Hand-over after the visit to a firm that rents out packing and labelling machines.

They need a low-inertia brushless servo motor, without a holding brake, for short, fast horizontal axes. The machines start and stop all day and move to a new site every few weeks. The firm's own fitters change pulleys, cables and encoders. They take 5,000 motors a year.

- Output: 0.55 N m continuous at stall, 1.5 N m peak and 370 W at 8000 rpm, from their three-phase 230 V class drives.
- Rotor inertia: under 0.2 kg cm².
- Belt pull: 200 N at the middle of the shaft extension, with 20,000 h of bearing life at full speed. Pushing a pulley on must not harm the encoder.
- Mounting: IEC flange FF75, with a 60 j6 pilot and four 5.8 mm holes on a 75 mm circle. The machine's aluminium plate, 250 mm square and 10 mm thick, has M5 threads, so the screws go in from the motor's side.
- Shaft end: 11 k6, 23 mm long, with a 4 x 4 x 18 key and an M4 end thread.
- Room behind the mounting face: an 80 mm square body, and 135 mm of length with the connectors in any position. Connectors may reach 85 mm above the shaft axis and may overhang the sides.
- Mass: under 1.7 kg.
- Cables: their existing sets have M23 quick-locking plugs, 9-way for power and 17-way for signals. Each cable must leave to the side or to the rear, set by hand on site.
- Drive inputs: a 5 V incremental encoder of 2000 lines with index and commutation, and a contact that opens when the winding is too hot.
- Surroundings: indoors, dusty, 0 to 40 °C, IP50. Wet sites will want a shaft seal added.
- Service: an encoder change must not disturb the bearings or the winding.

We wind and assemble small electric motors. The volume justifies dedicated tooling, but final assembly stays by hand at benches.

# The design

## Loads behind the ratings

At 8000 rpm (838 rad/s), 370 W is 0.44 N m, so stall sets the copper's heat and the 1.5 N m peak sets the strength. The belt pulls 11.5 mm ahead of the mounting face. Mounting screws that enter from behind need free corners, and these compete with the stator for room.

## A thin rotor inside the coils

An outer rotor makes torque at a larger radius. With a 25 mm gap radius it needs only about 9.5 mm of length, but its ring of magnets and steel, 25 to 31 mm in radius, has about 0.6 kg cm². That is three times the limit, so the rotor goes inside.

The stator bore is 30.4 mm and the banded rotor 29.4 mm, which leaves 0.5 mm of running clearance. The stack is 73 sheets of 0.35 mm, or 25.55 mm. Stall torque asks for 0.55 / (2π × 0.0152² × 0.0255) = 15 kPa of shear at the bore, and peak for 40 kPa. Neodymium magnets can give that.

Magnets add 0.05 kg cm², the cores 0.06, the shaft 0.03 and the rest 0.02: 0.16 in all.

## A square body with cut corners

A round body clear of the 8.5 mm screw heads could be 75 − 8.5 = 66.5 mm across. Round a 62 mm stack that leaves a 2.25 mm wall, with no room for M4 threads. A 71 mm square keeps metal between the mounting screws and gives way only at the corners.

Each relief leaves 4.5 mm round the screw's axis, where the head needs 4.25, or 4.36 if knurled, and 2.0 mm of wall at the stator. A 64 mm stack would leave 1.0 mm. The reliefs stop after 40 mm, so the rear corners stay solid for the shield's screws.

The housing is sawn from an extruded 6063-T6 profile. A casting would need about 1 mm of draft a side over 56.5 mm, and pores would lie in a wall that the stack stretches. The sheets are 0.08 mm over the bore. Aluminium outgrows steel by 0.055 mm between 20 and 100 °C, so at that size the housing still grips. The fit puts 0.08 / 62 × 70,000 = 90 MPa into the ring on average. The thin walls see more, an estimated 160 MPa at the surface, still to be tested. At the tightest fit, 0.105 mm, that becomes 210 MPa, above the 170 MPa yield of 6063-T6: the alloy or the fit must change. A 3 mm pin in a notch clocks the stack.

## Twelve coils without hand wiring

Coils laid across several teeth would span 17 mm at mid-slot, cross at both ends and have to be inserted after winding. Twelve teeth with one coil each suit a needle winder. The insulators leave it a 1.3 mm lane in each slot.

Each coil has 57 turns of 0.45 mm wire, with four coils in series per phase. I estimate 2.2 A rms at stall, to be tested. The generated line voltage at 8000 rpm is then 0.55 × 838 / (√3 × 2.2) = 121 V, under 230 V, but the winding's own drop is still to be added.

The 24 wire ends wrap round pins in the rear insulator. A ring-shaped board joins them into three strings and a star point, which saves routing them by hand. Aramid paper lines the slots, and the PPS insulators lap 3.5 mm over it. M270-35A sheet suits the 533 Hz that eight poles give at full speed.

## Quiet torque, and magnets that stay on

Eight poles and twelve teeth cog 24 times a turn, every 15°. Two rows of magnets stand 7.5° apart to cancel this. One sintered core serves both rows, because turning it over reverses its 3.75° offset from the keyway.

At full speed a 1.8 g magnet pulls outward with 0.0018 × 0.013 × 838² = 16 N. A row puts 21 N of tension into a band section of 0.2 × 12.7 mm, which is 8 MPa, little for glass fibre.

## One fixed bearing, one that slides

The bearing centres are 61.5 mm apart and the belt acts 26 mm ahead of the front one. The front bearing carries 200 × 87.5 / 61.5 = 285 N and the rear one 85 N. A 6201 with a catalogue rating of about 6.9 kN lasts (6900 / 285)³ = 14,000 million turns, or 29,000 h.

Two fixed bearings would fight about 0.05 mm of unequal expansion when hot. Only the front one is fixed, so the shaft end keeps its place. The rear 6000 slides under a wave washer of about 40 N. A circlip ahead of the front bearing passes a push on the shaft to that bearing.

The 42CrMo4 shaft is most stressed at the 11.7 mm run-out under the front bearing's rear edge: 4.9 N m gives 31 MPa before the notch effect. A notch factor of 4, here or at the front circlip's groove, gives at most 124 MPa; the steel endures over 300.

## A rear end sized by the connectors

Bought M23 receptacles turn half a circle outward, from the shaft end to the rear. Their 25.7 mm bases fit on a rear shield 31 mm long. They stand 29.6 mm apart, which leaves 3.6 mm between the hoods at their side bosses, and 1.2 mm between their backs when both face sideways. At 28.6 mm the backs would have only 0.2 mm, which the play in the base holes can use up. The shield keeps 1.5 mm of metal between the connectors' holes and its own corner screws. The leads rise through the hollow swivels, tied in the middle where they twist least.

The shield's web stands 3.2 mm from the board's copper and 2.6 mm from the pin tips. The phase socket reaches through a window in it. The earth lead is screwed to a bare boss.

The encoder is a bought 2000-line unit behind the web: 267 kHz at full speed. Its set screw lies 4.6 mm behind the shield's lip, so a key reaches it from the side once the cover is off.

## Heat goes into the plate

With 1.9 ohms per phase, stall makes 3 × 2.2² × 1.9 = 28 W cold and about 38 W hot. Full speed makes 24 W in the copper, plus iron and bearing losses still to be worked out; above 14 W they outweigh stall. The body's 0.032 m² alone, at 10 W/m²K, would run about 120 K above the air. The rating therefore depends on the aluminium plate. Resin carries heat from the coils to the housing, and a switch on a coil end opens at 150 °C.

## Tooling for 5,000 a year

Flange, shield and cover are die-cast in A380 with 1 to 3° of draft on most walls. Machining is mainly for fits, joint faces, seats, the connector pad and holes, and the cover needs none of this. Sheets are stamped, insulators moulded and cores pressed. The shaft is turned, then ground on its fits.

## Build order and service

The stator is wound, soldered to its board, dropped into the hot housing and potted. The rotor is balanced with putty in the cores' rims, pressed into the flange's bearing and guided in. Shield, connectors, encoder and cover follow.

To change an encoder, a fitter removes four cover screws, two plugs, the set screw and two ear screws. Direct current in the winding then holds the rotor while the new hub is turned to its commutation edge and clamped.

## Check against the brief

- **Torque, power and 0 to 40 °C:** to be tested, on the stated plate.
- **Inertia:** met, 0.16 kg cm² by calculation against 0.2.
- **Belt and life:** met for fatigue, 29,000 h against 20,000. Grease life is to be tested.
- **Push on the shaft:** met. End float is 0.45 mm at most, and the encoder disc has 0.8 mm to the detector.
- **Mounting:** met for the 60 j6 pilot and 5.8 mm holes on 75 mm. Head room isn't shown: the reliefs' general ±0.2 mm exceeds the 0.13 mm left by a knurled head, so they must go deeper.
- **Shaft end:** met. The 11 mm diameter is ground to k6, +0.001 to +0.012 mm. The looser j6 could leave it 0.004 mm too small; pulleys go on a little tighter with k6.
- **Room:** met. The body is 71 mm square and 112.5 mm long, a connector swinging to the rear reaches 120 mm, and the hoods stand 74.7 mm above the axis.
- **Mass:** met, estimated at 1.4 to 1.5 kg against 1.7.
- **Cables:** met, if their sets' pin assignment agrees, which we must ask. With both connectors turned sideways, 29.6 − 2 × 14.2 = 1.2 mm is left between the hoods, and the play in their base holes can take 0.2 mm of it. A forward-facing plug would meet a tall mounting plate, so there the connectors face sideways or back.
- **Drive inputs:** met for the 5 V supply, the 2000 lines, the index and the thermal contact. Commutation comes only at power-up, on the A, B and index wires, so it is to be tested with their drives; separate wires would need another encoder and plug.
- **IP50:** to be tested. O-rings and a gasket close the joints, and only the bearing's own seals guard the shaft. The 24 mm recess has room for a 12 x 24 seal, and its bore is held to H8, because the general ±0.2 mm could leave the seal loose.
- **Encoder change:** met, but the fitter needs a direct-current supply.

These weak spots stay open. Sheets at the low end of their tolerance come loose when warm, and then the pin and resin hold them: their tolerance must be narrowed. The mounting screw heads have only 0.24 mm to spare, or 0.13 if knurled, so the plate's threads may lie no further inward than that; the buyer has yet to confirm it. The wave washer is highly stressed at its tightest fit, to be calculated before release. The drive keyway leaves 1.0 mm of steel over the M4 end thread; that is usual for an 11 mm shaft, and I accept it.

design.py (build123d, millimetres) builds the pieces and their assembly, and ends with product, the parts list, where each made piece names the folder of its shop programs. Its other words: bodies: what moves as one, the first standing still; joins: how the copies of a body hold; joints: a tree, each at 0 in the pose drawn; holds_by: the pair that keeps a setting, or hand, or load; flexible: thin and springy; stops: copies that meet at the end of a range; cables: drawn only; order: each copy with the way it comes from, and how far; show: about six seconds of the product at work; stands: false if it is held, hung or bolted down; mounted: what a wall, door or bench holds; in_place: wound, tied or threaded where it sits; yearly: how many are made in a year; spec: the ratings, loads, sizes and flows of such a product; drives: what moves each axis; tools: tool points with their payload; tolerances: datums, sizes and fits that matter, by piece. Part 1 of 3:

FILE: design.py
"""Low-inertia brushless servo motor: 70 mm flange, 0.55 N m, 8000 rpm, 230 V class, without brake.

The pieces of the motor are built along their own z, which runs from the shaft end to the rear; their y is up.
The pieces of a connector stand on z = 0 about the swivel axis, and the barrel points to -y.
"""
import math
from functools import cache

from build123d import *


FLANGE, FLANGE_T, FLANGE_R = 70, 9, 6.5
PILOT_D, PILOT_H = 60, 2.5
MOUNT_CIRCLE, MOUNT_HOLE = 75, 5.8
RECESS_D = 24  # takes the optional shaft seal 12 x 24
SHAFT_D, SHAFT_OUT = 11, 23
KEY, KEY_L, KEYWAY, KEYWAY_DEPTH = 4, 18, 3.97, 2.5  # keyway P9
END_THREAD, END_SINK = 10, 4.8  # M4 in the shaft end
KEY_ANGLE = -4

# ---- Threads and screw holes
TAP_DRILL = {2.5: 2.05, 3: 2.5, 4: 3.3}
PITCH = {2.5: 0.45, 3: 0.5, 4: 0.7}
CLEAR_M3, CLEAR_M4, SINK_M4 = 3.4, 4.5, 7.6
DRILL_POINT = 140
SCREW_CIRCLE, SCREW_ANGLE, SCREW_SINK = 70, 30, 4.6  # the four screws of the flange
TIE_X, TIE_Y, TIE_SEAT, TIE_WEB, TIE_CORE_D, TIE_SINK = 28, 25, 27, 4, 6, 8.2  # the four screws of the rear shield
RING_OD, RING_ID, RING_T = 7.9, 4.2, 1  # DIN 7603 under their heads: their holes lie outside the O-ring
COVER_SCREW_R, COVER_SCREW_SEAT = 28.5, 11.2
HOUSING_THREAD, COVER_THREAD, SMALL_THREAD, EARTH_THREAD = 9.2, 7.5, 4.8, 6.4  # tapped depths
DOWEL_D, DOWEL_L, DOWEL_IN, DOWEL_ANGLE, REAR_DOWEL_ANGLE = 3, 8, 5.2, 240, 300  # clock the flange and the shield
DOWEL_REAM, DOWEL_HOLE, DOWEL_HOLE_DEPTH, DOWEL_DRILL, DOWEL_DRILLED = 2.98, 3.2, 3.4, 2.8, 6.2

# ---- Castings and fits
STOCK, CORED_STOCK = 0.5, 0.3  # on cast faces that are machined, and in cored holes
OUTER_DRAFT, INNER_DRAFT = 1, 2
LEAD_IN, CAST_FILLET = 0.5, 0.7
SPIGOT_L, SPIGOT_PLAY = 6, 0.03
CORD, GROOVE_W, GROOVE_DEPTH, GROOVE_AT = 1.5, 2, 1.15, 1.2  # O-rings on the spigots

# ---- Stator housing
HOUSING, HOUSING_L, HOUSING_R = 71, 56.5, 8.5
RELIEF_CENTRE, RELIEF_R, RELIEF_LEAN, RELIEF_L = 29, 8, 10, 40  # 4.5 clear round each mounting hole's axis, for the head of an ISO 4762 M5 screw and its key
FLUTE_AT, FLUTE_W, FLUTE_FLOOR, FLUTE_DEPTH, FLUTE_R = 11.2, 6.8, 2.4, 2.4, 0.6
FRONT_BORE, STATOR_D, BORE_LEAD = 60, 62, 0.8
STATOR_PIN_AT, STATOR_PIN_L, STATOR_PIN_TIP = 49, 5, 30.2  # a dowel through the underside runs in the stack's notch
AXIS_HEIGHT = HOUSING / 2

# ---- Rear shield
SHIELD, SHIELD_L, SHIELD_R, SHIELD_DRAFT = 70.4, 31, 9, 0.7
PAD = 34.5  # the milled top, above the axis
LIP, LIP_H, LIP_R = 66, 1.5, 7  # locates the cover
ROOM, ROOM_R, ROOM_DRAFT = 62, 1.8, 1.5
WEB_FRONT, WEB_BACK = 2, 5  # 3.2 of air from the board's copper, and 2.6 from the tips of its pins
SPIGOT_BORE = 57.6
HUB_D, HUB_FILLET, PILLAR_R, TIE_BOSS_R, COVER_BOSS_R = 34, 1.5, 3.5, 5.5, 3.2
LEDGE, LEDGE_MID, LEDGE_OUT = 27.3, 7.3, 21.3  # metal under the connector screws
ENCODER_SEAT, ENCODER_PILOT, ENCODER_CIRCLE, ENCODER_ANGLE = 18.5, 20, 46, -30
EARTH_X, EARTH_SEAT, EARTH_W, EARTH_SPOT = 21.2, 15, 6.5, 6.7
WINDOW_PLAY, WINDOW_R, SWITCH_HOLE, SWITCH_HOLE_R = 0.5, 1.5, 6, 24.2  # ways through the web for the phase socket and the switch's plug
PORT_D, PORT_FLOOR = 18.5, 26.5  # under each connector

# ---- Encoder cover
COVER, COVER_L, COVER_R, COVER_EDGE = 69, 16, 8.5, 1.5
COVER_WALL, COVER_PLAY, COVER_PILLAR_R, COVER_SINK = 2.5, 0.3, 4.8, 6.2
GASKET_T, GASKET_GAP, GASKET_W = 2, 1.6, 3.2  # squeezed 20% when the cover's rim seats, at 0.6 N m on its screws

# ---- Stations, back from the mounting face
HOUSING_AT = FLANGE_T
SHIELD_AT = HOUSING_AT + HOUSING_L
COVER_AT = SHIELD_AT + SHIELD_L
ENCODER_AT = SHIELD_AT + ENCODER_SEAT
FRONT_BEARING_AT = 9.5
STACK_AT, REAR_BEARING_AT = 29.5, 72

# ---- Bearings: bore, outside, width, inner ring's land, outer ring's land, ball, balls
FRONT_BEARING = (12, 32, 10, 18.4, 26, 6, 7)  # 6201-2RS C3, locates the shaft
REAR_BEARING = (10, 26, 8, 15.1, 21, 4.8, 7)  # 6000-2RS C3, slides under its preload
BEARING_SEAL_T, BEARING_SEAL_STEP = 0.8, 1.2
BORE_CLIP_GROOVE, BORE_CLIP_SLOT, BORE_CLIP_T, BORE_CLIP_EDGE = 33.7, 1.3, 1.2, 2.6  # DIN 472
SHAFT_CLIP_GROOVE, FRONT_CLIP_GROOVE, SHAFT_CLIP_SLOT, SHAFT_CLIP_T = 9.6, 11.5, 1.1, 1  # DIN 471
FRONT_CLIP_PLAY, FRONT_CLIP_ANGLE = 0.05, 215  # the circlip ahead of the front bearing takes a push on the shaft's end
FRONT_SHIM_OD, FRONT_SHIM_T = 31.9, 0.3  # picked in steps of 0.05, to leave the outer ring 0.05 of end float at most
WAVE_OD, WAVE_ID, WAVE_T, WAVE_HIGH = 25.6, 21.4, 0.35, 1.4  # 2.3 high when free: 40 N at 1.55
SHIM_OD, SHIM_ID, SHIM_T = 26, 20, 0.2  # DIN 988, keeps the wave washer off the aluminium
BOSS_D, POCKET_D, POCKET_FLOOR, RIB_T = 38, 54, 2, 3  # behind the flange
RIM_CORE_R, RIM_CORE_ANGLE = 32.8, 17
COLLAR_AT = FRONT_BEARING_AT + FRONT_BEARING[2]
FRONT_CLIP_AT = FRONT_BEARING_AT - SHAFT_CLIP_T
BORE_CLIP_AT = COLLAR_AT + FRONT_SHIM_T
BORE_GROOVE_END = BORE_CLIP_AT + BORE_CLIP_T
BORE_GROOVE_AT = BORE_GROOVE_END - BORE_CLIP_SLOT
BOSS_END = BORE_GROOVE_END + BORE_CLIP_EDGE
SHAFT_CLIP_AT = REAR_BEARING_AT + REAR_BEARING[2]
SEAT_FLOOR = SHAFT_CLIP_AT + WAVE_HIGH + SHIM_T - SHIELD_AT

# ---- Stator: twelve teeth, one coil of 57 turns on each
TEETH, STATOR_BORE, STATOR_SHRINK = 12, 30.4, 0.08  # the housing still grips the stack at 100 C
SHEET, SHEETS = 0.35, 73
TOOTH_W, SHOE_AT, YOKE_AT, SLOT_MOUTH, SLOT_CORNER = 3.8, 16.4, 27.2, 2, 0.3
NOTCH_W, NOTCH_FLOOR = 3.1, 29.9  # behind the lowest tooth
STATOR_ANGLE = 90  # of the first tooth
LINER, LINER_PLAY, LINER_DRAFT = 1.05, 0.1, 0.5
PAPER_T, PAPER_PLAY, LEG_L = 0.18, 0.02, 3.5  # paper lines each slot from end to end, and the insulators lap over it: 3.5 mm of creepage from the wire to the steel
FRONT_CHEEK_H, CHEEK_H, CHEEK_DRAFT = 4.8, 7.6, 0.75
SADDLE_T, SADDLE_R, SLOT_GAP = 1, 0.8, 0.65  # the gap to the middle of the slot is the winding needle's lane
YOKE_RING_D, YOKE_RING_T, NOTCH_LUG_L, NOTCH_LUG_T = 58.5, 1.4, 2, 0.8  # the ring leaves room for the gate's vestige in the housing's bore
PEG_TEETH, PEG_W, PEG_H, PEG_PLAY = (2, 6, 9), 3, 3, 0.1  # unevenly spaced: the board goes on one way only
POST_U, POST_H, POST_HOLE_DEPTH = 15.5, 3.5, 2.5
TAIL_PIN_D, TAIL_PIN_L, TAIL_PIN_PRESS, TAIL_U, TAIL_V = 1, 8.5, 0.01, 16.5, 2  # the pin's knurl, which bites into the post, is left out
WIRE_D, WRAP_TURNS = 0.45, 3
BOARD_OD, BOARD_ID, BOARD_T, PIN_HOLE, BOARD_CORNER = 54, 30, 1.6, 1.3, 0.5
PHASE_SOCKET_R, PHASE_SOCKET_ANGLE, PHASE_PITCH = 23.4, 52, 5
PHASE_SOCKET_W, PHASE_SOCKET_T, PHASE_SOCKET_H, PHASE_SOCKET_WALL, PHASE_SOCKET_FLOOR = 14, 6, 10, 0.8, 3
PHASE_PIN_L, PHASE_PIN_TAIL, PHASE_GRIP, PHASE_KEY = 10, 0.8, 3.5, 2
SWITCH_W, SWITCH_L, SWITCH_T, SWITCH_TOOTH = 5.4, 13.5, 2.4, 4
SWITCH_U, SWITCH_GAP, SWITCH_CAP = 19, 0.05, 0.5  # its cap and sleeve are reinforced insulation against the winding, in two layers
SWITCH_LEAD_U, SWITCH_LEAD_V, SWITCH_SLEEVE_T, SWITCH_SLEEVE_WALL, SWITCH_SLEEVE_OUT = 24.85, 0.5, 2.2, 0.6, 1.5
POTTING_SKIN, POTTING_STEP_D = 0.5, 56
STACK = SHEET * SHEETS
BOARD_AT = STACK_AT + STACK + CHEEK_H
TOOTH_PITCH = 360 / TEETH
SLOT_SLOPE = math.tan(math.radians(TOOTH_PITCH / 2))
COIL_FROM, COIL_TO = SHOE_AT + LINER_PLAY + LINER, YOKE_AT - LINER_PLAY - LINER
SADDLE_W = TOOTH_W + 2 * (LINER_PLAY + LINER)
TAIL_PIN_AT = POST_H - POST_HOLE_DEPTH + 0.3
SWITCH_ANGLE = STATOR_ANGLE + SWITCH_TOOTH * TOOTH_PITCH
SWITCH_SLEEVE_W = SWITCH_SLEEVE_T + 2 * SWITCH_LEAD_V

# ---- Rotor: eight poles in two offset rows, each on a core of its own
POLES, ROW_OFFSET = 8, 7.5
CORE_D, CORE_BORE, CORE_L, CORE_PRESS, CORE_EDGE = 24, 15, 13.3, 0.02, 0.4  # H6/p5
RIB_W, RIB_H, MAGNET_POCKET = 0.9, 0.5, 12.8  # ribs and a shoulder place each magnet
RIM_BORE, RIM_L, PUTTY_SPAN = 20.6, 4, 60  # each rim takes putty for up to 2.7 g mm; the rotor is balanced in both planes to G2.5, 0.3 g mm each
CORE_KEY, CORE_KEY_L, CORE_KEYWAY, CORE_KEYWAY_DEPTH, HUB_KEYWAY_DEPTH = 3, 25, 2.98, 1.8, 1.4  # DIN 6885, in line with the drive key; it clocks the poles, and is small to spare the cores' wall
MAGNET_L, MAGNET_CROWN, MAGNET_EDGE, MAGNET_SPAN, BAND_T = 12.7, 2.5, 1.2, 40, 0.2
COLLAR_D, BARREL_SHAFT_D, JOURNAL_PRESS = 17, 14, 0.005  # journals k5, shaft end k6
ENCODER_SHAFT_D, ENCODER_SHAFT_PLAY, ENCODER_SHAFT_AT, SHAFT_END = 8, 0.01, 82.5, 105  # g5, and round: the hub is clamped at any angle
SHAFT_EDGE = 0.3
UNDERCUT_DEPTH, CENTRE_HOLE = 0.15, 2.5  # run-outs for the grinding wheel, as wide as the circlip's groove; 60 degree centre
CORE_MID = STACK_AT + MAGNET_POCKET
CORE_AT = CORE_MID - CORE_L
ROTOR_D = CORE_D + 2 * MAGNET_CROWN
RIM_D = CORE_D + 2 * RIB_H
POLE_ANGLES = [90 + ROW_OFFSET / 2 + k * 360 / POLES for k in range(POLES)]  # half the offset from the keyway; the front core is turned over

# ---- Encoder
ENCODER_D, ENCODER_H, ENCODER_EAR_T, ENCODER_BOARD_AT = 36, 16, 2, 7.8  # 0.8 from the disc to the detector; the shaft's end float is 0.45 at most
ENCODER_HUB_D, ENCODER_HUB_END, DISC_D, DISC_AT, SET_SCREW_AT = 14, 21, 29, 4.6, 18.6
SOCKET_ANGLE, SOCKET_AT, SOCKET_H, PLUG_OUT, PLUG_PITCH = 150, 10, 4.4, 20.5, 1.25
SOCKET_W, SWITCH_SOCKET_W = 15.4, 5.4  # the board passes the thermal switch's two wires on to its ten-way socket

# ---- Connectors: M23 x 1 quick-locking, on a 25.7 square base with holes 19.8 apart
CONNECTOR_X, CONNECTOR_AT = 14.8, 78.5  # 1.2 between the hoods' backs when both face sideways
BASE, BASE_R, BASE_HOLES, BASE_PLATE, BASE_BODY, BASE_H, BASE_NOTCH = 25.7, 3, 19.8, 2.2, 10, 12.3, 7.3
SWIVEL_D, NECK_D, NECK_BORE, NECK_TAIL = 21, 25, 16, 18
BARREL_H, MOUTH, COLLAR_BACK = 26.8, 40, 20.5  # barrel axis above the base; mouth and collar ahead of the swivel
HOOD_D, HOOD_TAIL, RIDGE_W, RIDGE_H = 25.6, 14.2, 10, 13.4
HOOD_SCREW_AT, HOOD_SCREW_SINK, SHOULDER_ARCS = 11.9, 1.4, (6.5, 9)
COLLAR_L, BARREL_IN, SWIVEL_SEAL_AT, NOSE_H = 3.5, 5, 7, 1.2
KEY_WAY_D = 2.8  # past the neck, over each screw of the base, for a 2 mm key
LUG_SPAN, LUG_R, LUG_AT = 16, 11.4, 10.3  # ends the swivel
NECK_SHOULDER, BASE_LIP, BASE_SEAL = 5.5, 2.5, 21
THREAD_D, BARREL_D, BARREL_BORE, THREAD_START, THREAD_RIBS, THREAD_DEPTH = 23, 21.4, 20.2, 2.5, 10, 0.55
INSERT_D, INSERT_SHOULDER, INSERT_BACK, PIN_BACK = 18, 25, 13, 11
POWER_PIN_BACK = INSERT_BACK + 4  # the insert shrouds the live crimps from the earthed shell
POWER_FLOOR, SIGNAL_FACE, SIGNAL_RING, SIGNAL_INNER_RING = 27, 30.5, 6, 3
POWER_PINS = {"U": (-5.8, -0.4), "V": (-3, 5), "W": (3, 5), "earth": (5.8, -0.4)}
SPARE_CAVITIES = [(0, 0.2), (0, -3.3), (0, -6.7), (-3.4, -5.4), (3.4, -5.4)]
ENCODER_PINS, SWITCH_PINS = (1, 2, 3, 4, 5, 6, 9, 10), (13, 14)
POWER_BODY_D, SIGNAL_BODY_D, CONTACT_PRESS = 3, 1.4, 0.04  # of the contacts in their cavities

# ---- Leads
PHASE_LEAD_D, SIGNAL_LEAD_D = 1.6, 0.9
BUNDLE_D, BUNDLE_AT, GATHER, TIE_W = 6.3, 8, 0.4, 2.5  # tied in each connector's neck; the pins' pattern is gathered to this share
TERMINAL_T, TERMINAL_BARREL, TERMINAL_SLEEVE_AT, TERMINAL_SLEEVE_L, SPRING_WASHER_T = 0.75, 3.3, 5, 10, 0.8


def polar(radius, angle):
    return radius * math.cos(math.radians(angle)), radius * math.sin(math.radians(angle))


def slope(angle):
    return math.tan(math.radians(angle))


MOUNT_HOLES = [polar(MOUNT_CIRCLE / 2, 45 + 90 * k) for k in range(4)]
FLANGE_SCREWS = [polar(SCREW_CIRCLE / 2, SCREW_ANGLE + 90 * k) for k in range(4)]
TIE_SCREWS = [(x * TIE_X, y * TIE_Y) for x, y in ((1, 1), (-1, 1), (-1, -1), (1, -1))]
COVER_SCREWS = [polar(COVER_SCREW_R, 90 * k) for k in range(4)]
ENCODER_SCREWS = [polar(ENCODER_CIRCLE / 2, ENCODER_ANGLE + 180 * k) for k in range(2)]
DOWEL, REAR_DOWEL = polar(SCREW_CIRCLE / 2, DOWEL_ANGLE), polar(SCREW_CIRCLE / 2, REAR_DOWEL_ANGLE)
RIM_CORES = [polar(r, a + 90 * k) for r, a in ((SCREW_CIRCLE / 2, DOWEL_ANGLE), (RIM_CORE_R, RIM_CORE_ANGLE), (RIM_CORE_R, -RIM_CORE_ANGLE)) for k in range(4)]
PORTS = [(side * CONNECTOR_X, CONNECTOR_AT - SHIELD_AT) for side in (1, -1)]
BASE_SCREWS = [(x + i * BASE_HOLES / 2, z + j * BASE_HOLES / 2) for x, z in PORTS for i, j in ((1, -1), (1, 1), (-1, 1), (-1, -1))]
SIGNAL_CAVITIES = {
    **{n: polar(SIGNAL_RING, -90 - (n - 6) * 360 / 11) for n in range(1, 12)},
    **{n: polar(SIGNAL_INNER_RING, 90 - (n - 12) * 360 / 5) for n in range(12, 17)},
    17: (0, 0),
}
LOW = (Align.CENTER, Align.CENTER, Align.MIN)
HIGH = (Align.CENTER, Align.CENTER, Align.MAX)


def outline(points, plane=Plane.XZ):
    """A closed outline; in the XZ plane it is the half section (radius, z) of a round piece."""
    if sum(a[0] * b[1] - a[1] * b[0] for a, b in zip(points, [*points[1:], points[0]])) < 0:
        points = points[::-1]
    with BuildSketch(plane) as sketch:
        Polygon(*points, align=None)
    return sketch.sketch


def facing_front(z):
    """A plane across the motor that looks toward the shaft end."""
    return Plane((0, 0, z), x_dir=(-1, 0, 0), z_dir=(0, 0, -1))


def rims(builder, z):
    """The circles about the axis at one height, from the smallest to the largest."""
    return builder.edges().filter_by(GeomType.CIRCLE).filter_by(lambda e: (e.arc_center - Vector(0, 0, z)).length < 0.01).sort_by(SortBy.RADIUS)


def core_pin(d, depth, angle=INNER_DRAFT):
    """A round core that goes down from z = 0."""
    with BuildPart() as pin:
        Cone(d / 2 - depth * slope(angle), d / 2, depth, align=HIGH)
    return pin.part


def drilled_depth(size, thread):
    return thread + 2 * PITCH[size]


def drill_point(d):
    return d / 2 / slope(DRILL_POINT / 2)


def drilled_hole(d, depth):
    """A blind hole that goes down from z = 0, with the drill's point."""
    with BuildPart() as hole:
        revolve(outline([(0, 0), (d / 2, 0), (d / 2, -depth), (0, -depth - drill_point(d))]), Axis.Z)
    return hole.part


@cache
def tapped_hole(size, thread):
    with BuildPart() as hole:
        add(drilled_hole(TAP_DRILL[size], drilled_depth(size, thread)))
        Cylinder(size / 2, thread, align=HIGH)
    return hole.part


def spigot(bore, root, way):
    """The turned outline of a spigot for a bore, from its root to its tip, with the O-ring groove."""
    r = (bore - SPIGOT_PLAY) / 2
    floor = bore / 2 - GROOVE_DEPTH
    steps = [(r, 0), (r, GROOVE_AT), (floor, GROOVE_AT), (floor, GROOVE_AT + GROOVE_W), (r, GROOVE_AT + GROOVE_W), (r, SPIGOT_L - LEAD_IN), (r - LEAD_IN, SPIGOT_L)]
    return [(radius, root + way * z) for radius, z in steps]


# ======================================================================== Flange, housing, shield and cover
@cache
def flange_casting():
    seat, face, back, tip = FRONT_BEARING[1] / 2 - STOCK, -PILOT_H - STOCK, FLANGE_T + STOCK, FLANGE_T + SPIGOT_L + STOCK
    boss_end, shoulder, recess = BOSS_END + STOCK, FRONT_BEARING_AT + STOCK, RECESS_D / 2 - STOCK
    with BuildPart() as casting:
        with BuildSketch(Plane.XY.offset(-STOCK)):
            RectangleRounded(FLANGE, FLANGE, FLANGE_R)
        extrude(amount=FLANGE_T + 2 * STOCK, taper=OUTER_DRAFT)
        with Locations((0, 0, -STOCK)):  # pilot
            add(core_pin(PILOT_D + 2 * STOCK, PILOT_H))
        with BuildSketch(Plane.XY.offset(back)):  # spigot
            Circle(FRONT_BORE / 2 + STOCK)
        extrude(amount=SPIGOT_L, taper=INNER_DRAFT)
        with Locations((0, 0, tip)):  # cored from behind
            add(core_pin(POCKET_D, tip - POCKET_FLOOR), mode=Mode.SUBTRACT)
        with BuildSketch(Plane.XY.offset(POCKET_FLOOR)):  # bearing boss
            Circle(BOSS_D / 2 + (boss_end - POCKET_FLOOR) * slope(INNER_DRAFT))
        extrude(amount=boss_end - POCKET_FLOOR, taper=INNER_DRAFT)
        revolve(outline([(0, face), (recess - 0.4, face), (recess + 0.1, shoulder), (seat - 0.4, shoulder), (seat + 0.1, boss_end), (0, boss_end)]), Axis.Z, mode=Mode.SUBTRACT)
        fillet(rims(casting, POCKET_FLOOR), 2 * CAST_FILLET)
        fillet([rims(casting, shoulder)[-1], rims(casting, back)[0], rims(casting, -STOCK)[0]], CAST_FILLET)
        with BuildSketch(Plane.XY.offset(POCKET_FLOOR)):  # ribs
            with PolarLocations((BOSS_D + POCKET_D) / 4, 4, 45):
                Rectangle((POCKET_D - BOSS_D) / 2 + 2, RIB_T)
        extrude(amount=FLANGE_T - POCKET_FLOOR, taper=INNER_DRAFT)
        fillet(casting.edges(Select.NEW), CAST_FILLET)
        for places, d in ((MOUNT_HOLES, MOUNT_HOLE), (FLANGE_SCREWS, CLEAR_M4)):  # cored, and drilled to size
            with Locations(*[(x, y, back) for x, y in places]):
                add(core_pin(d - 2 * CORED_STOCK, FLANGE_T + 2 * STOCK), mode=Mode.SUBTRACT)
        with Locations(*[(x, y, back) for x, y in RIM_CORES]):  # cores in the thick places of the rim; one leads the dowel's hole
            add(core_pin(DOWEL_DRILL, FLANGE_T - POCKET_FLOOR), mode=Mode.SUBTRACT)
    return casting.part


def make_front_flange():
    seat, recess, pilot, groove = FRONT_BEARING[1] / 2, RECESS_D / 2, PILOT_D / 2, BORE_CLIP_GROOVE / 2
    clear = (BOSS_D + POCKET_D) / 4
    with BuildPart() as flange:
        add(flange_casting())
        turned = [
            (recess, SHAFT_EDGE - PILOT_H), (recess + SHAFT_EDGE, -PILOT_H), (pilot - LEAD_IN, -PILOT_H), (pilot, LEAD_IN - PILOT_H), (pilot, 0),
            (FLANGE, 0), (FLANGE, FLANGE_T), *spigot(FRONT_BORE, FLANGE_T, 1), (clear, FLANGE_T + SPIGOT_L), (clear, BOSS_END),
            (seat + LEAD_IN, BOSS_END), (seat, BOSS_END - LEAD_IN), (seat, BORE_GROOVE_END), (groove, BORE_GROOVE_END),
            (groove, BORE_GROOVE_AT), (seat, BORE_GROOVE_AT), (seat, FRONT_BEARING_AT), (recess, FRONT_BEARING_AT),
        ]
        revolve(outline(turned), Axis.Z, mode=Mode.INTERSECT)
        with Locations(*MOUNT_HOLES):
            Cylinder(MOUNT_HOLE / 2, FLANGE_T, align=LOW, mode=Mode.SUBTRACT)
        with Locations(*FLANGE_SCREWS):
            Cylinder(CLEAR_M4 / 2, FLANGE_T, align=LOW, mode=Mode.SUBTRACT)
            Cylinder(SINK_M4 / 2, SCREW_SINK, align=LOW, mode=Mode.SUBTRACT)
        with Locations((*DOWEL, FLANGE_T)):
            Cylinder(DOWEL_HOLE / 2, DOWEL_HOLE_DEPTH, align=HIGH, mode=Mode.SUBTRACT)
    return flange.part


def housing_section():
    """The outside of the extruded profile."""
    with BuildSketch() as section:
        RectangleRounded(HOUSING, HOUSING, HOUSING_R)
        for side in (1, -1):
            with Locations(*[Location((side * (HOUSING - FLUTE_DEPTH) / 2, y), side * 90) for y in (FLUTE_AT, -FLUTE_AT)]):
                Trapezoid(FLUTE_W, FLUTE_DEPTH, math.degrees(math.atan2(FLUTE_DEPTH, (FLUTE_W - FLUTE_FLOOR) / 2)), mode=Mode.SUBTRACT)
        fillet([v for v in section.vertices() if abs(v.Y) < FLUTE_AT + FLUTE_W], FLUTE_R)
    return section.sketch


def relief_section():
    """The relief in the first quarter: a round floor, and two walls that open out toward the mouth."""
    half = 45 - RELIEF_LEAN
    with BuildSketch() as section:
        with Locations(Location((RELIEF_CENTRE, RELIEF_CENTRE), 45)):
            Circle(RELIEF_R)
            x, y = polar(RELIEF_R, 90 + half)
            along, out = polar(2 * RELIEF_R, half)
            Polygon((x, -y), (x + along, -y - out), (x + along, y + out), (x, y), align=None)
    return section.sketch


def make_stator_housing():
    front, back, shoulder, lead = FRONT_BORE / 2, STATOR_D / 2, STACK_AT - HOUSING_AT, BORE_LEAD
    relief = relief_section()
    with BuildPart() as housing:
        extrude(housing_section(), amount=HOUSING_L)
        bore = [(0, 0), (front + lead / 2, 0), (front, lead), (front, shoulder), (back, shoulder), (back, HOUSING_L - lead), (back + lead / 2, HOUSING_L), (0, HOUSING_L)]
        revolve(outline(bore), Axis.Z, mode=Mode.SUBTRACT)
        with BuildSketch():  # corner reliefs
            with PolarLocations(0, 4):
                add(relief)
        extrude(amount=RELIEF_L, mode=Mode.SUBTRACT)
        with Locations(*[Location((x, y, 0), (180, 0, 0)) for x, y in FLANGE_SCREWS], *[(x, y, HOUSING_L) for x, y in TIE_SCREWS]):
            add(tapped_hole(4, HOUSING_THREAD), mode=Mode.SUBTRACT)
        with Locations(Location((*DOWEL, 0), (180, 0, 0)), (*REAR_DOWEL, HOUSING_L)):
            Cylinder(DOWEL_REAM / 2, DOWEL_IN, align=HIGH, mode=Mode.SUBTRACT)
            add(drilled_hole(DOWEL_DRILL, DOWEL_DRILLED), mode=Mode.SUBTRACT)
        with Locations(Location((0, 0, STATOR_PIN_AT - HOUSING_AT), (90, 0, 0))):  # for the stator's pin
            Cylinder(DOWEL_REAM / 2, HOUSING, align=LOW, mode=Mode.SUBTRACT)
    return housing.part


def shield_room():
    """The core that forms the room for the encoder and the leads, less the screw bosses. It runs from the shield's back, at z = 0, to its web."""
    with BuildPart() as room:
        with BuildSketch() as section:
            Rectangle(ROOM, ROOM)
            with Locations(*[(side * x, y) for side in (1, -1) for x, y in ((LEDGE_OUT + 2 * TIE_BOSS_R, TIE_Y + TIE_BOSS_R), (TIE_X + TIE_BOSS_R, -TIE_Y - TIE_BOSS_R))]):
                RectangleRounded(4 * TIE_BOSS_R, 4 * TIE_BOSS_R, TIE_BOSS_R, mode=Mode.SUBTRACT)
            with Locations(*[Location(at, 90 * k) * Pos(COVER_BOSS_R, 0) for k, at in enumerate(COVER_SCREWS)]):
                SlotCenterToCenter(2 * COVER_BOSS_R, 2 * COVER_BOSS_R, mode=Mode.SUBTRACT)
            with Locations((0, ROOM / 2)):
                RectangleRounded(2 * LEDGE_MID, ROOM - 2 * LEDGE, 1, mode=Mode.SUBTRACT)
            fillet([v for v in section.vertices() if max(abs(v.X), abs(v.Y)) > ROOM / 2 - 0.01], ROOM_R)
            fillet([v for v in section.vertices() if abs(v.Y - LEDGE) < 0.01 and abs(v.X) < COVER_BOSS_R], ROOM_R)
        extrude(amount=SHIELD_L + LIP_H - WEB_BACK)
        draft(room.faces().filter_by(Axis.Z, reverse=True), Plane.XY, ROOM_DRAFT)
    return room.part


@cache
def shield_casting():
    back, tip, seat = SHIELD_L + LIP_H, -SPIGOT_L - STOCK, REAR_BEARING[1] / 2 - STOCK
    floor, pilot = SEAT_FLOOR - STOCK, ENCODER_PILOT / 2 - STOCK
    with BuildPart() as casting:
        with BuildSketch(Plane.XY.offset(-STOCK)):
            RectangleRounded(SHIELD, SHIELD, SHIELD_R)
        extrude(amount=SHIELD_L + STOCK, taper=SHIELD_DRAFT)
        with BuildSketch(Plane.XY.offset(SHIELD_L)):
            RectangleRounded(LIP, LIP, LIP_R)
        extrude(amount=LIP_H, taper=INNER_DRAFT)
        with Locations((0, 0, -STOCK)):  # spigot
            add(core_pin(STATOR_D + 2 * STOCK, SPIGOT_L))
        with Locations(facing_front(tip)):  # room for the connection board
            add(core_pin(SPIGOT_BORE, WEB_FRONT - tip, INNER_DRAFT + 1), mode=Mode.SUBTRACT)
        with Locations(facing_front(back)):
            add(shield_room(), mode=Mode.SUBTRACT)
        with BuildSketch(Plane.XY.offset(WEB_BACK)) as hub:  # bearing hub with the encoder's pillars
            Circle(HUB_D / 2)
            SlotCenterToCenter(ENCODER_CIRCLE, 2 * PILLAR_R, rotation=ENCODER_ANGLE)
            fillet([v for v in hub.vertices() if math.hypot(v.X, v.Y) < ENCODER_CIRCLE / 2 and abs(v.Y) > 1], HUB_FILLET)
        extrude(amount=ENCODER_SEAT + STOCK - WEB_BACK, taper=INNER_DRAFT)
        core = [(0, WEB_FRONT), (seat + 0.1, WEB_FRONT), (seat - 0.4, floor), (pilot, floor), (pilot - 0.2, ENCODER_SEAT + STOCK), (0, ENCODER_SEAT + STOCK)]
        revolve(outline(core), Axis.Z, mode=Mode.SUBTRACT)
        fillet([rims(casting, -STOCK)[0], rims(casting, WEB_FRONT)[-1], rims(casting, floor)[-1]], CAST_FILLET)
        with BuildSketch(Plane.XY.offset(WEB_BACK)):  # earth boss
            with Locations((EARTH_X, 0)):
                Rectangle(4 * PILLAR_R, EARTH_W)
        extrude(amount=EARTH_SEAT + STOCK - WEB_BACK, taper=INNER_DRAFT)
        fillet([e for e in casting.edges(Select.NEW) if e.center().Z > WEB_BACK + 0.01], 2 * CAST_FILLET)
        fillet(casting.edges().filter_by_position(Axis.Z, WEB_BACK - 0.01, WEB_BACK + 0.01), CAST_FILLET)
        with Locations(Location((*polar(SWITCH_HOLE_R, SWITCH_ANGLE), WEB_FRONT), (180, 0, 0))):
            add(core_pin(SWITCH_HOLE, WEB_BACK - WEB_FRONT), mode=Mode.SUBTRACT)
        with BuildSketch(Plane.XY.offset(WEB_FRONT)):  # window for the phase socket
            with Locations(Location(polar(PHASE_SOCKET_R, PHASE_SOCKET_ANGLE), PHASE_SOCKET_ANGLE)):
                RectangleRounded(PHASE_SOCKET_T + 2 * WINDOW_PLAY, PHASE_SOCKET_W + 2 * WINDOW_PLAY, WINDOW_R)
        extrude(amount=WEB_BACK - WEB_FRONT, taper=INNER_DRAFT, mode=Mode.SUBTRACT)
        with Locations(*[Location((x, y, -STOCK), (180, 0, 0)) for x, y in TIE_SCREWS]):  # the corners are cored from both sides, up to the screws' seats
            add(core_pin(TIE_CORE_D, TIE_SEAT - TIE_WEB + STOCK, ROOM_DRAFT), mode=Mode.SUBTRACT)
        with Locations(*[(x, y, back) for x, y in TIE_SCREWS]):
            add(core_pin(TIE_SINK - 2 * CORED_STOCK, back - TIE_SEAT - STOCK), mode=Mode.SUBTRACT)
    return casting.part


def make_rear_shield():
    seat, pilot, back = REAR_BEARING[1] / 2, ENCODER_PILOT / 2, SHIELD_L + LIP_H
    with BuildPart() as shield:
        add(shield_casting())
        turned = [(SHIELD, 0), *spigot(STATOR_D, 0, -1), (0, -SPIGOT_L), (0, -2 * SPIGOT_L), (SHIELD, -2 * SPIGOT_L)]
        revolve(outline(turned), Axis.Z, mode=Mode.SUBTRACT)
        bore = [(0, WEB_FRONT), (seat + LEAD_IN, WEB_FRONT), (seat, WEB_FRONT + LEAD_IN), (seat, SEAT_FLOOR), (pilot, SEAT_FLOOR),
                (pilot, ENCODER_SEAT - SHAFT_EDGE), (pilot + SHAFT_EDGE, ENCODER_SEAT), (0, ENCODER_SEAT)]
        revolve(outline(bore), Axis.Z, mode=Mode.SUBTRACT)
        with Locations(Location((0, 0, ENCODER_SEAT), (0, 0, ENCODER_ANGLE))):  # encoder seat
            Cylinder(HUB_D / 2 + 1, 2 * STOCK, align=LOW, mode=Mode.SUBTRACT)
            Box(ENCODER_CIRCLE + 2 * PILLAR_R, 2 * PILLAR_R + 1, 2 * STOCK, align=LOW, mode=Mode.SUBTRACT)
        with Locations(*[(x, y, TIE_SEAT) for x, y in TIE_SCREWS]):
            Cylinder(CLEAR_M4 / 2, TIE_SEAT, align=HIGH, mode=Mode.SUBTRACT)
            Cylinder(TIE_SINK / 2, back - TIE_SEAT, align=LOW, mode=Mode.SUBTRACT)
        with Locations(*[(x, y, back) for x, y in COVER_SCREWS]):
            add(tapped_hole(3, COVER_THREAD), mode=Mode.SUBTRACT)
        with Locations(*[(x, y, ENCODER_SEAT) for x, y in ENCODER_SCREWS]):
            add(tapped_hole(2.5, SMALL_THREAD), mode=Mode.SUBTRACT)
        with Locations((EARTH_X, 0, EARTH_SEAT)):
            add(tapped_hole(3, EARTH_THREAD), mode=Mode.SUBTRACT)
            Cylinder(EARTH_SPOT / 2, back - EARTH_SEAT, align=LOW, mode=Mode.SUBTRACT)
        with Locations(REAR_DOWEL):
            Cylinder(DOWEL_HOLE / 2, DOWEL_HOLE_DEPTH, align=LOW, mode=Mode.SUBTRACT)
        with Locations(Location((0, PAD, 0), (-90, 0, 0))):  # the pad for the connectors
            Box(SHIELD, 4 * SHIELD_L, 2, align=LOW, mode=Mode.SUBTRACT)
        with Locations(*[Location((x, PAD, z), (-90, 0, 0)) for x, z in PORTS]):
            Cylinder(PORT_D / 2, PAD - PORT_FLOOR, align=HIGH, mode=Mode.SUBTRACT)
        with Locations(*[Location((x, PAD, z), (-90, 0, 0)) for x, z in BASE_SCREWS]):
            add(tapped_hole(2.5, SMALL_THREAD), mode=Mode.SUBTRACT)
    return shield.part


def make_encoder_cover():
    seat, roof = LIP_H + GASKET_GAP, COVER_L - COVER_WALL
    with BuildPart() as cover:
        with BuildSketch():
            RectangleRounded(COVER, COVER, COVER_R)
        extrude(amount=COVER_L, taper=OUTER_DRAFT)
        fillet(cover.edges().group_by(Axis.Z)[-1], COVER_EDGE)
        with BuildSketch():  # rebate for the shield's lip and the gasket
            RectangleRounded(LIP + 2 * COVER_PLAY, LIP + 2 * COVER_PLAY, LIP_R + COVER_PLAY)
        extrude(amount=seat, taper=INNER_DRAFT, mode=Mode.SUBTRACT)
        fillet(cover.edges().filter_by_position(Axis.Z, seat - 0.01, seat + 0.01), LEAD_IN)
        with BuildSketch(Plane.XY.offset(seat)) as room:
            RectangleRounded(ROOM, ROOM, COVER_R - (COVER - ROOM) / 2)
            with Locations(*[Location(at, 90 * k) * Pos(COVER_PILLAR_R, 0) for k, at in enumerate(COVER_SCREWS)]):
                SlotCenterToCenter(2 * COVER_PILLAR_R, 2 * COVER_PILLAR_R, mode=Mode.SUBTRACT)
            fillet([v for v in room.vertices() if max(abs(v.X), abs(v.Y)) > ROOM / 2 - 0.01 and min(abs(v.X), abs(v.Y)) < 2 * COVER_PILLAR_R], 2)
        extrude(amount=roof - seat, taper=INNER_DRAFT + 1, mode=Mode.SUBTRACT)
        fillet([e for e in cover.edges() if abs(e.center().Z - roof) < 0.01], 1)
        with Locations(*[(x, y, COVER_SCREW_SEAT) for x, y in COVER_SCREWS]):  # cored screw holes
            hole, sink, lean = COVER_SCREW_SEAT - seat, COVER_L - COVER_SCREW_SEAT, slope(INNER_DRAFT + 1)
            Cone(CLEAR_M3 / 2 + hole * lean, CLEAR_M3 / 2, hole, align=HIGH, mode=Mode.SUBTRACT)
            Cone(COVER_SINK / 2, COVER_SINK / 2 + sink * lean, sink, align=LOW, mode=Mode.SUBTRACT)
    return cover.part


def make_cover_gasket():
    with BuildPart() as gasket:
        with BuildSketch() as flat:
            RectangleRounded(LIP, LIP, LIP_R)
            RectangleRounded(LIP - 2 * GASKET_W, LIP - 2 * GASKET_W, LIP_R - GASKET_W, mode=Mode.SUBTRACT)
            with Locations(*[Location(at, 90 * k) for k, at in enumerate(COVER_SCREWS)]):
                RectangleRounded(LIP - 2 * COVER_SCREW_R, 2 * COVER_PILLAR_R, 3)
                Circle(CLEAR_M3 / 2, mode=Mode.SUBTRACT)
        extrude(amount=GASKET_T)
    return gasket.part


# ======================================================================== Stator
def slot_half_width(u, gap):
    """How far a tooth's share reaches to each side at u along it, less a gap to the middle of the slot."""
    return u * SLOT_SLOPE - gap / math.cos(math.radians(TOOTH_PITCH / 2))


def slot_corners():
    """The outline of a slot that lies along x, from inside the bore round to it again: x, y and corner radius."""
    tip = SHOE_AT - 3
    side = [(tip, slot_half_width(tip, SLOT_MOUTH / 2), 0), (SHOE_AT, slot_half_width(SHOE_AT, SLOT_MOUTH / 2), 0), (SHOE_AT, TOOTH_W / 2, SLOT_CORNER), (YOKE_AT, TOOTH_W / 2, SLOT_CORNER)]
    side = [(*tuple(Vector(u, v).rotate(Axis.Z, -TOOTH_PITCH / 2))[:2], r) for u, v, r in side]
    return [*side, (math.hypot(YOKE_AT, slot_half_width(YOKE_AT, 0)), 0, 0), *[(x, -y, r) for x, y, r in side[::-1]]]


def lamination_opening():
    """The bore with the twelve slots. The first tooth lies along x."""
    with BuildSketch() as slot:
        Polygon(*[(x, y) for x, y, r in slot_corners()], align=None)
        fillet([slot.vertices().sort_by_distance((x, y))[0] for x, y, r in slot_corners() if r], SLOT_CORNER)
    with BuildSketch() as opening:
        Circle(STATOR_BORE / 2)
        with PolarLocations(0, TEETH, TOOTH_PITCH / 2):
            add(slot.sketch)
    return opening.sketch


def notch_corners():
    """The notch that clocks the sheets in the stack, and the stack in the housing: x, y and corner radius."""
    out, half = STATOR_D / 2 + 0.5, NOTCH_W / 2
    return [(-out, -half, 0), (-NOTCH_FLOOR, -half, SLOT_CORNER), (-NOTCH_FLOOR, half, SLOT_CORNER), (-out, half, 0)]


def make_stator_lamination():
    with BuildPart() as lamination:
        with BuildSketch():
            Circle((STATOR_D + STATOR_SHRINK) / 2)
            add(lamination_opening(), mode=Mode.SUBTRACT)
            with Locations((-NOTCH_FLOOR, 0)):
                RectangleRounded(NOTCH_W, NOTCH_W, SLOT_CORNER, align=(Align.MAX, Align.CENTER), mode=Mode.SUBTRACT)
        extrude(amount=SHEET)
    return lamination.part


def both_sides(side):
    """The whole outline from its half on one side of a tooth."""
    return [*side, *[(u, -v) for u, v in side[::-1]]]


def cheek(inner, outer):
    """A wall across a tooth, which leaves the needle's lane free."""
    return both_sides([(u, slot_half_width(u, SLOT_GAP)) for u in (inner, outer)])


def liner(near, far):
    """The outline of the lining of a slot that lies along x, between two distances from the steel."""
    def path(off):
        shoe, flank, yoke = SHOE_AT + off, TOOTH_W / 2 + off, YOKE_AT - off
        side = [tuple(Vector(u, v).rotate(Axis.Z, -TOOTH_PITCH / 2))[:2] for u, v in ((shoe, slot_half_width(shoe, SLOT_GAP)), (shoe, flank), (yoke, flank))]
        return [*side, (math.hypot(yoke, slot_half_width(yoke, 0)), 0), *[(x, -y) for x, y in side[::-1]]]
    return [*path(near), *path(far)[::-1]]


def make_slot_paper():
    """Cut from the roll, folded and pushed into a slot by the inserting machine."""
    with BuildPart() as paper:
        with BuildSketch() as folded:
            add(outline(liner(0, PAPER_T), Plane.XY))
            fillet([folded.vertices().sort_by_distance((x, y))[0] for x, y, r in slot_corners() if r], SLOT_CORNER)
        extrude(amount=STACK)
    return paper.part


def insulator(cheek_h):
    """A ring that lies on the stack's end face at z = 0: it has a leg in each slot, which holds the paper, and a saddle with two cheeks on each tooth."""
    with BuildPart() as leg:
        extrude(outline(liner(PAPER_T + PAPER_PLAY, LINER_PLAY + LINER), Plane((0, 0, 0), x_dir=(1, 0, 0), z_dir=(0, 0, -1))), amount=LEG_L, taper=LINER_DRAFT)
    with BuildPart() as bobbin:
        for wall in (cheek(SHOE_AT + LINER_PLAY, COIL_FROM), cheek(COIL_TO, YOKE_AT - LINER_PLAY)):
            extrude(outline(wall, Plane.XY), amount=cheek_h, taper=CHEEK_DRAFT)
        with BuildSketch(Plane.YZ.offset(COIL_FROM - LINER / 2)) as saddle:
            Rectangle(SADDLE_W, SADDLE_T, align=(Align.CENTER, Align.MIN))
            fillet(saddle.vertices().group_by(Axis.Y)[-1], SADDLE_R)
        extrude(amount=COIL_TO - COIL_FROM + LINER)
    with BuildPart() as ring:
        with BuildSketch():
            Circle(YOKE_RING_D / 2)
            RegularPolygon(COIL_TO, TEETH, major_radius=False, rotation=TOOTH_PITCH / 2, mode=Mode.SUBTRACT)
        extrude(amount=YOKE_RING_T)
        with PolarLocations(0, TEETH):
            add(bobbin.part)
        with PolarLocations(0, TEETH, TOOTH_PITCH / 2):
            add(leg.part)
    return ring.part


def make_front_insulator():
    return insulator(FRONT_CHEEK_H)


def make_rear_insulator():
    """Also carries the pins for the coils' ends, and locates the board."""
    lean = CHEEK_H * slope(CHEEK_DRAFT)
    with BuildPart() as post:
        extrude(outline(cheek(POST_U, COIL_FROM), Plane.XY), amount=POST_H, taper=CHEEK_DRAFT)
    with BuildPart() as rear:
        add(insulator(CHEEK_H))
        with PolarLocations(0, TEETH):
            add(post.part)
        with BuildSketch(Plane.XY.offset(POST_H)):  # the posts end below the board, and leave room for the wire's turns round the pins
            Circle(COIL_TO - 1)
        extrude(amount=CHEEK_H, mode=Mode.SUBTRACT)
        with Locations(*[(*tail_place(tooth, hand), POST_H) for tooth in range(TEETH) for hand in (1, -1)]):
            Cylinder((TAIL_PIN_D - TAIL_PIN_PRESS) / 2, POST_HOLE_DEPTH, align=HIGH, mode=Mode.SUBTRACT)
        with BuildSketch(Plane.XY.offset(CHEEK_H)):  # pegs for the board
            with Locations(*[Location(polar(COIL_TO + LINER / 2, k * TOOTH_PITCH), k * TOOTH_PITCH) for k in PEG_TEETH]):
                Rectangle(LINER - 2 * lean, PEG_W)
        extrude(amount=PEG_H, taper=LINER_DRAFT)
        with Locations((-NOTCH_FLOOR - LINER_PLAY - NOTCH_LUG_T, 0, YOKE_RING_T)):  # a lug in the stack's notch
            for reach, depth in ((NOTCH_LUG_T, YOKE_RING_T + NOTCH_LUG_L), (NOTCH_LUG_T + 1.5, YOKE_RING_T)):
                Box(reach, NOTCH_W - 2 * LINER_PLAY, depth, align=(Align.MIN, Align.CENTER, Align.MAX))
    return rear.part


def make_tail_pin():
    with BuildPart() as pin:
        Cylinder(TAIL_PIN_D / 2, TAIL_PIN_L, align=LOW)
        chamfer(pin.edges().filter_by(GeomType.CIRCLE), 0.3)
    return pin.part

def coil_build(u):
    """How thick the winding lies at u along the tooth."""
    return slot_half_width(u, SLOT_GAP) - SADDLE_W / 2


@cache
def coil_outside():
    """The outside of a coil with its two ends, each wound round its pin; the stack runs from z = 0 to STACK."""
    wrap = WRAP_TURNS * WIRE_D
    start, end = Vector(TAIL_U + (TAIL_PIN_D + WIRE_D) / 2, 0, STACK + POST_H + wrap - WIRE_D), Vector(COIL_FROM + 2.2, 0, STACK + SADDLE_T + 1)
    with BuildPart() as coil:
        with BuildSketch(Plane((COIL_TO, 0, STACK / 2), x_dir=(0, 1, 0), z_dir=(-1, 0, 0))):
            RectangleRounded(SADDLE_W + 2 * coil_build(COIL_TO), STACK + 2 * (SADDLE_T + coil_build(COIL_TO)), SADDLE_R + coil_build(COIL_TO))
        extrude(amount=COIL_TO - COIL_FROM, taper=TOOTH_PITCH / 2)
        for hand in (1, -1):
            with Locations(Plane(start + Vector(0, hand * TAIL_V), z_dir=end - start)):
                Cylinder(WIRE_D / 2, (end - start).length, align=LOW)
            with Locations((TAIL_U, hand * TAIL_V, STACK + POST_H)):
                Cylinder(TAIL_PIN_D / 2 + WIRE_D, wrap, align=LOW)
    return coil.part


def make_coil():
    with BuildPart() as coil:
        add(coil_outside())
        with BuildSketch(Plane.YZ.offset(COIL_FROM)):
            with Locations((0, STACK / 2)):
                RectangleRounded(SADDLE_W, STACK + 2 * SADDLE_T, SADDLE_R)
        extrude(amount=COIL_TO - COIL_FROM, mode=Mode.SUBTRACT)
        with Locations((TAIL_U, TAIL_V, STACK), (TAIL_U, -TAIL_V, STACK)):
            Cylinder(TAIL_PIN_D / 2 + 0.02, CHEEK_H, align=LOW, mode=Mode.SUBTRACT)
    return coil.part


SWITCH_AT = STACK + SADDLE_T + coil_build(SWITCH_U + SWITCH_W + SWITCH_CAP) + SWITCH_GAP + SWITCH_CAP
SWITCH_SLEEVE_END = SHIELD_AT + WEB_BACK + SWITCH_SLEEVE_OUT - STACK_AT


def switch_body(grown):
    """The thermal switch, which lies on a rear coil end, with its two leads as far as they are stiff: past the board and through the shield's web."""
    bare = SWITCH_SLEEVE_WALL * (1 - grown / SWITCH_CAP)
    with BuildPart() as body:
        with BuildSketch(Plane.XY.offset(SWITCH_AT - grown)):
            with Locations((SWITCH_U + SWITCH_W / 2, 0)):
                RectangleRounded(SWITCH_W + 2 * grown, SWITCH_L + 2 * grown, 1 + grown)
        extrude(amount=SWITCH_T + 2 * grown)
        with BuildSketch(Plane.XY.offset(SWITCH_AT + SWITCH_T / 2 - grown)):
            with Locations((SWITCH_LEAD_U, 0)):
                SlotOverall(SWITCH_SLEEVE_W - 2 * bare, SWITCH_SLEEVE_T - 2 * bare, rotation=90)
        extrude(amount=SWITCH_SLEEVE_END - SWITCH_AT - SWITCH_T / 2 + grown)
    return body.part


def make_thermal_switch():
    return switch_body(0)


def make_switch_sleeve():
    with BuildPart() as sleeve:
        add(switch_body(SWITCH_CAP))
        add(switch_body(0), mode=Mode.SUBTRACT)
    return sleeve.part


def make_potting():
    first, last = -FRONT_CHEEK_H - POTTING_SKIN, STACK + CHEEK_H
    step, behind_wire = SHIELD_AT - SPIGOT_L - 1 - STACK_AT, outline(liner(PAPER_T, LINER_PLAY + LINER), Plane.XY)
    with BuildPart() as wound:  # what one wound tooth takes up
        add(coil_outside())
        for wall, start, end in ((cheek(SHOE_AT, COIL_FROM), -FRONT_CHEEK_H, STACK + POST_H), (cheek(COIL_TO, YOKE_AT), -FRONT_CHEEK_H, last), (cheek(POST_U, SHOE_AT), STACK, STACK + POST_H)):
            extrude(outline(wall, Plane.XY.offset(start)), amount=end - start)
        with Locations((TAIL_U, TAIL_V, STACK + POST_H), (TAIL_U, -TAIL_V, STACK + POST_H)):
            Cylinder(TAIL_PIN_D / 2, CHEEK_H, align=LOW)
    with BuildPart() as potting:
        bore = STATOR_BORE / 2 + 0.1
        ring = [(bore, first), (FRONT_BORE / 2, first), (FRONT_BORE / 2, STACK), (STATOR_D / 2, STACK), (STATOR_D / 2, step), (POTTING_STEP_D / 2, step), (POTTING_STEP_D / 2, last), (bore, last)]
        revolve(outline(ring), Axis.Z)
        with BuildSketch():
            Circle(STATOR_D)
            add(lamination_opening(), mode=Mode.SUBTRACT)
        extrude(amount=STACK, mode=Mode.SUBTRACT)
        with BuildSketch(Plane.XY.offset(-YOKE_RING_T)):  # the insulators' rings and the floors of the slots
            Circle(YOKE_RING_D / 2)
            RegularPolygon(COIL_TO, TEETH, major_radius=False, rotation=TOOTH_PITCH / 2, mode=Mode.SUBTRACT)
        extrude(amount=STACK + 2 * YOKE_RING_T, mode=Mode.SUBTRACT)
        with Locations((-STATOR_D / 2, 0, STACK)):  # the lug
            Box(2 * NOTCH_W, NOTCH_W, YOKE_RING_T, align=LOW, mode=Mode.SUBTRACT)
        with PolarLocations(0, TEETH):
            add(wound.part, mode=Mode.SUBTRACT)
        with BuildSketch(Plane.XY.offset(LEG_L)):  # it fills the room between the paper and the wire
            with PolarLocations(0, TEETH, TOOTH_PITCH / 2):
                add(behind_wire)
        extrude(amount=STACK - 2 * LEG_L)
        add(switch_body(SWITCH_CAP), rotation=(0, 0, SWITCH_TOOTH * TOOTH_PITCH), mode=Mode.SUBTRACT)
        with Locations(*[(*phase_place(phase), last) for phase in range(3)]):
            Cylinder(TAIL_PIN_D / 2, PHASE_PIN_TAIL, align=HIGH, mode=Mode.SUBTRACT)
    return potting.part


def tail_place(tooth, hand):
    """Where the pin of a coil's end stands. The teeth count clockwise; hand 1 is the coil's start, -1 its end."""
    at = Vector(TAIL_U, hand * TAIL_V).rotate(Axis.Z, -tooth * TOOTH_PITCH)
    return at.X, at.Y


def phase_place(phase):
    """Where a pin of the phase socket passes the board."""
    at = Vector(PHASE_SOCKET_R, (1 - phase) * PHASE_PITCH).rotate(Axis.Z, PHASE_SOCKET_ANGLE - STATOR_ANGLE)
    return at.X, at.Y


def board_outline():
    """A ring with notches for the three pegs and for the switch's sleeve."""
    notches = [*[(k, COIL_TO - PEG_PLAY, PEG_W + 2 * PEG_PLAY) for k in PEG_TEETH], (SWITCH_TOOTH, SWITCH_LEAD_U - SWITCH_SLEEVE_T / 2 - 0.5, SWITCH_SLEEVE_W + 1)]
    with BuildSketch() as ring:
        Circle(BOARD_OD / 2)
        Circle(BOARD_ID / 2, mode=Mode.SUBTRACT)
        for k, floor, width in notches:
            with Locations(Location(polar(floor, k * TOOTH_PITCH), k * TOOTH_PITCH)):
                RectangleRounded(2 * width, width, BOARD_CORNER, align=(Align.MIN, Align.CENTER), mode=Mode.SUBTRACT)
    return ring.sketch


def make_connection_board():
    with BuildPart() as board:
        with BuildSketch():
            add(board_outline())
            with Locations(*[tail_place(tooth, hand) for tooth in range(TEETH) for hand in (1, -1)], *[phase_place(phase) for phase in range(3)]):
                Circle(PIN_HOLE / 2, mode=Mode.SUBTRACT)
        extrude(amount=BOARD_T)
    return board.part


def make_phase_socket():
    """Stands on the board at z = 0, with its row of pins along y."""
    wall = PHASE_SOCKET_WALL
    with BuildPart() as socket:
        with BuildSketch():
            RectangleRounded(PHASE_SOCKET_T, PHASE_SOCKET_W, 1)
            with GridLocations(0, PHASE_PITCH, 1, 3):
                Circle(TAIL_PIN_D / 2, mode=Mode.SUBTRACT)
        extrude(amount=PHASE_SOCKET_H)
        with Locations((0, 0, PHASE_SOCKET_FLOOR)):
            Box(PHASE_SOCKET_T - 2 * wall, PHASE_SOCKET_W - 2 * wall, PHASE_SOCKET_H, align=LOW, mode=Mode.SUBTRACT)
            Box(PHASE_SOCKET_T, PHASE_KEY + 0.1, PHASE_SOCKET_H, align=(Align.MAX, Align.CENTER, Align.MIN), mode=Mode.SUBTRACT)  # keyway
    return socket.part


def make_phase_pin():
    with BuildPart() as pin:
        Cylinder(TAIL_PIN_D / 2, PHASE_PIN_L, align=LOW)
        chamfer(pin.edges().filter_by(GeomType.CIRCLE), 0.3)
    return pin.part


def make_phase_plug():
    wall = PHASE_SOCKET_WALL
    with BuildPart() as plug:
        with BuildSketch(Plane.XY.offset(PHASE_SOCKET_H)):  # grip
            RectangleRounded(PHASE_SOCKET_T, PHASE_SOCKET_W, 1)
        extrude(amount=PHASE_GRIP)
        with BuildSketch(Plane.XY.offset(PHASE_SOCKET_FLOOR)):
            Rectangle(PHASE_SOCKET_T - 2 * wall, PHASE_SOCKET_W - 2 * wall + CONTACT_PRESS)
            Rectangle(PHASE_SOCKET_T / 2, PHASE_KEY, align=(Align.MAX, Align.CENTER))  # key and latch
            with GridLocations(0, PHASE_PITCH, 1, 3):  # contacts
                Circle(TAIL_PIN_D / 2, mode=Mode.SUBTRACT)
        extrude(amount=PHASE_SOCKET_H - PHASE_SOCKET_FLOOR)
    return plug.part


# ======================================================================== Rotor
CORE_KEY_FLOOR = Plane((0, CORE_BORE / 2 - CORE_KEYWAY_DEPTH, CORE_MID), x_dir=(0, 0, 1), z_dir=(0, 1, 0))


def shaft_steps():
    """Each length of the shaft: diameter, from, to."""
    core_end = CORE_MID + CORE_L
    return [
        (SHAFT_D + JOURNAL_PRESS, -SHAFT_OUT, 0),
        (FRONT_BEARING[0] + JOURNAL_PRESS, 0, COLLAR_AT),
        (COLLAR_D, COLLAR_AT, CORE_AT),
        (CORE_BORE + CORE_PRESS, CORE_AT, core_end),
        (BARREL_SHAFT_D, core_end, REAR_BEARING_AT),
        (REAR_BEARING[0] + JOURNAL_PRESS, REAR_BEARING_AT, ENCODER_SHAFT_AT),
        (ENCODER_SHAFT_D - ENCODER_SHAFT_PLAY, ENCODER_SHAFT_AT, SHAFT_END),
    ]


def shaft_grooves():
    """Diameter and front edge of the five undercuts and of both circlips' grooves, from the front to the rear."""
    steps = shaft_steps()
    undercuts = [(d, end - SHAFT_CLIP_SLOT) for d, start, end in steps[:2]] + [(d, start) for d, start, end in (steps[3], *steps[5:])]
    clips = [(FRONT_CLIP_GROOVE, FRONT_CLIP_AT - FRONT_CLIP_PLAY), (SHAFT_CLIP_GROOVE, SHAFT_CLIP_AT)]
    return sorted([(round(d, 1) - 2 * UNDERCUT_DEPTH, z) for d, z in undercuts] + clips, key=lambda groove: groove[1])


def make_shaft():
    with BuildPart() as shaft:
        for d, start, end in shaft_steps():
            with Locations((0, 0, start)):
                Cylinder(d / 2, end - start, align=LOW)
        chamfer([rims(shaft, z)[-1] for z in [-SHAFT_OUT, *[end for d, start, end in shaft_steps()]]], SHAFT_EDGE)
        for d, z in shaft_grooves():
            with BuildSketch(Plane.XY.offset(z)):
                Circle(COLLAR_D)
                Circle(d / 2, mode=Mode.SUBTRACT)
            extrude(amount=SHAFT_CLIP_SLOT, mode=Mode.SUBTRACT)
        with Locations((0, 0, SHAFT_END)):  # centre hole
            Cone(0, CENTRE_HOLE / 2, CENTRE_HOLE / 2 / slope(30), align=HIGH, mode=Mode.SUBTRACT)
        with BuildSketch(Plane((0, SHAFT_D / 2 - KEYWAY_DEPTH, -SHAFT_OUT), x_dir=(0, 0, 1), z_dir=(0, 1, 0))):  # keyway, open at the tip
            SlotOverall(2 * KEY_L, KEYWAY)
        extrude(amount=KEY, mode=Mode.SUBTRACT)
        with Locations(Location((0, 0, -SHAFT_OUT), (180, 0, 0))):
            add(tapped_hole(4, END_THREAD), mode=Mode.SUBTRACT)
            Cone(0, END_SINK / 2, END_SINK / 2, align=HIGH, mode=Mode.SUBTRACT)
        with BuildSketch(CORE_KEY_FLOOR):  # keyway for the cores
            SlotOverall(CORE_KEY_L, CORE_KEYWAY)
        extrude(amount=CORE_KEY, mode=Mode.SUBTRACT)
    return shaft.part


def make_key():
    """DIN 6885 form AB: square at the shaft's tip, round behind."""
    with BuildPart() as key:
        with BuildSketch(Plane.ZX):
            SlotOverall(2 * KEY_L, KEY)
            Rectangle(2 * KEY_L, 2 * KEY, align=(Align.MIN, Align.CENTER), mode=Mode.INTERSECT)
        extrude(amount=KEY)
        chamfer([e for e in key.edges() if e.center().Z > 0.1 and abs(e.center().Y - KEY / 2) > 1], 0.2)
    return key.part


def make_core_key():
    """DIN 6885 form A."""
    with BuildPart() as key:
        with BuildSketch():
            SlotOverall(CORE_KEY_L, CORE_KEY)
        extrude(amount=CORE_KEY)
        chamfer(key.faces().sort_by(Axis.Z)[0].edges() + key.faces().sort_by(Axis.Z)[-1].edges(), 0.2)
    return key.part


def core_opening(bore):
    """The bore with its keyway."""
    with BuildSketch() as opening:
        Circle(bore / 2)
        RectangleRounded(CORE_KEY, CORE_BORE / 2 + HUB_KEYWAY_DEPTH, 0.2, align=(Align.CENTER, Align.MIN))
    return opening.sketch
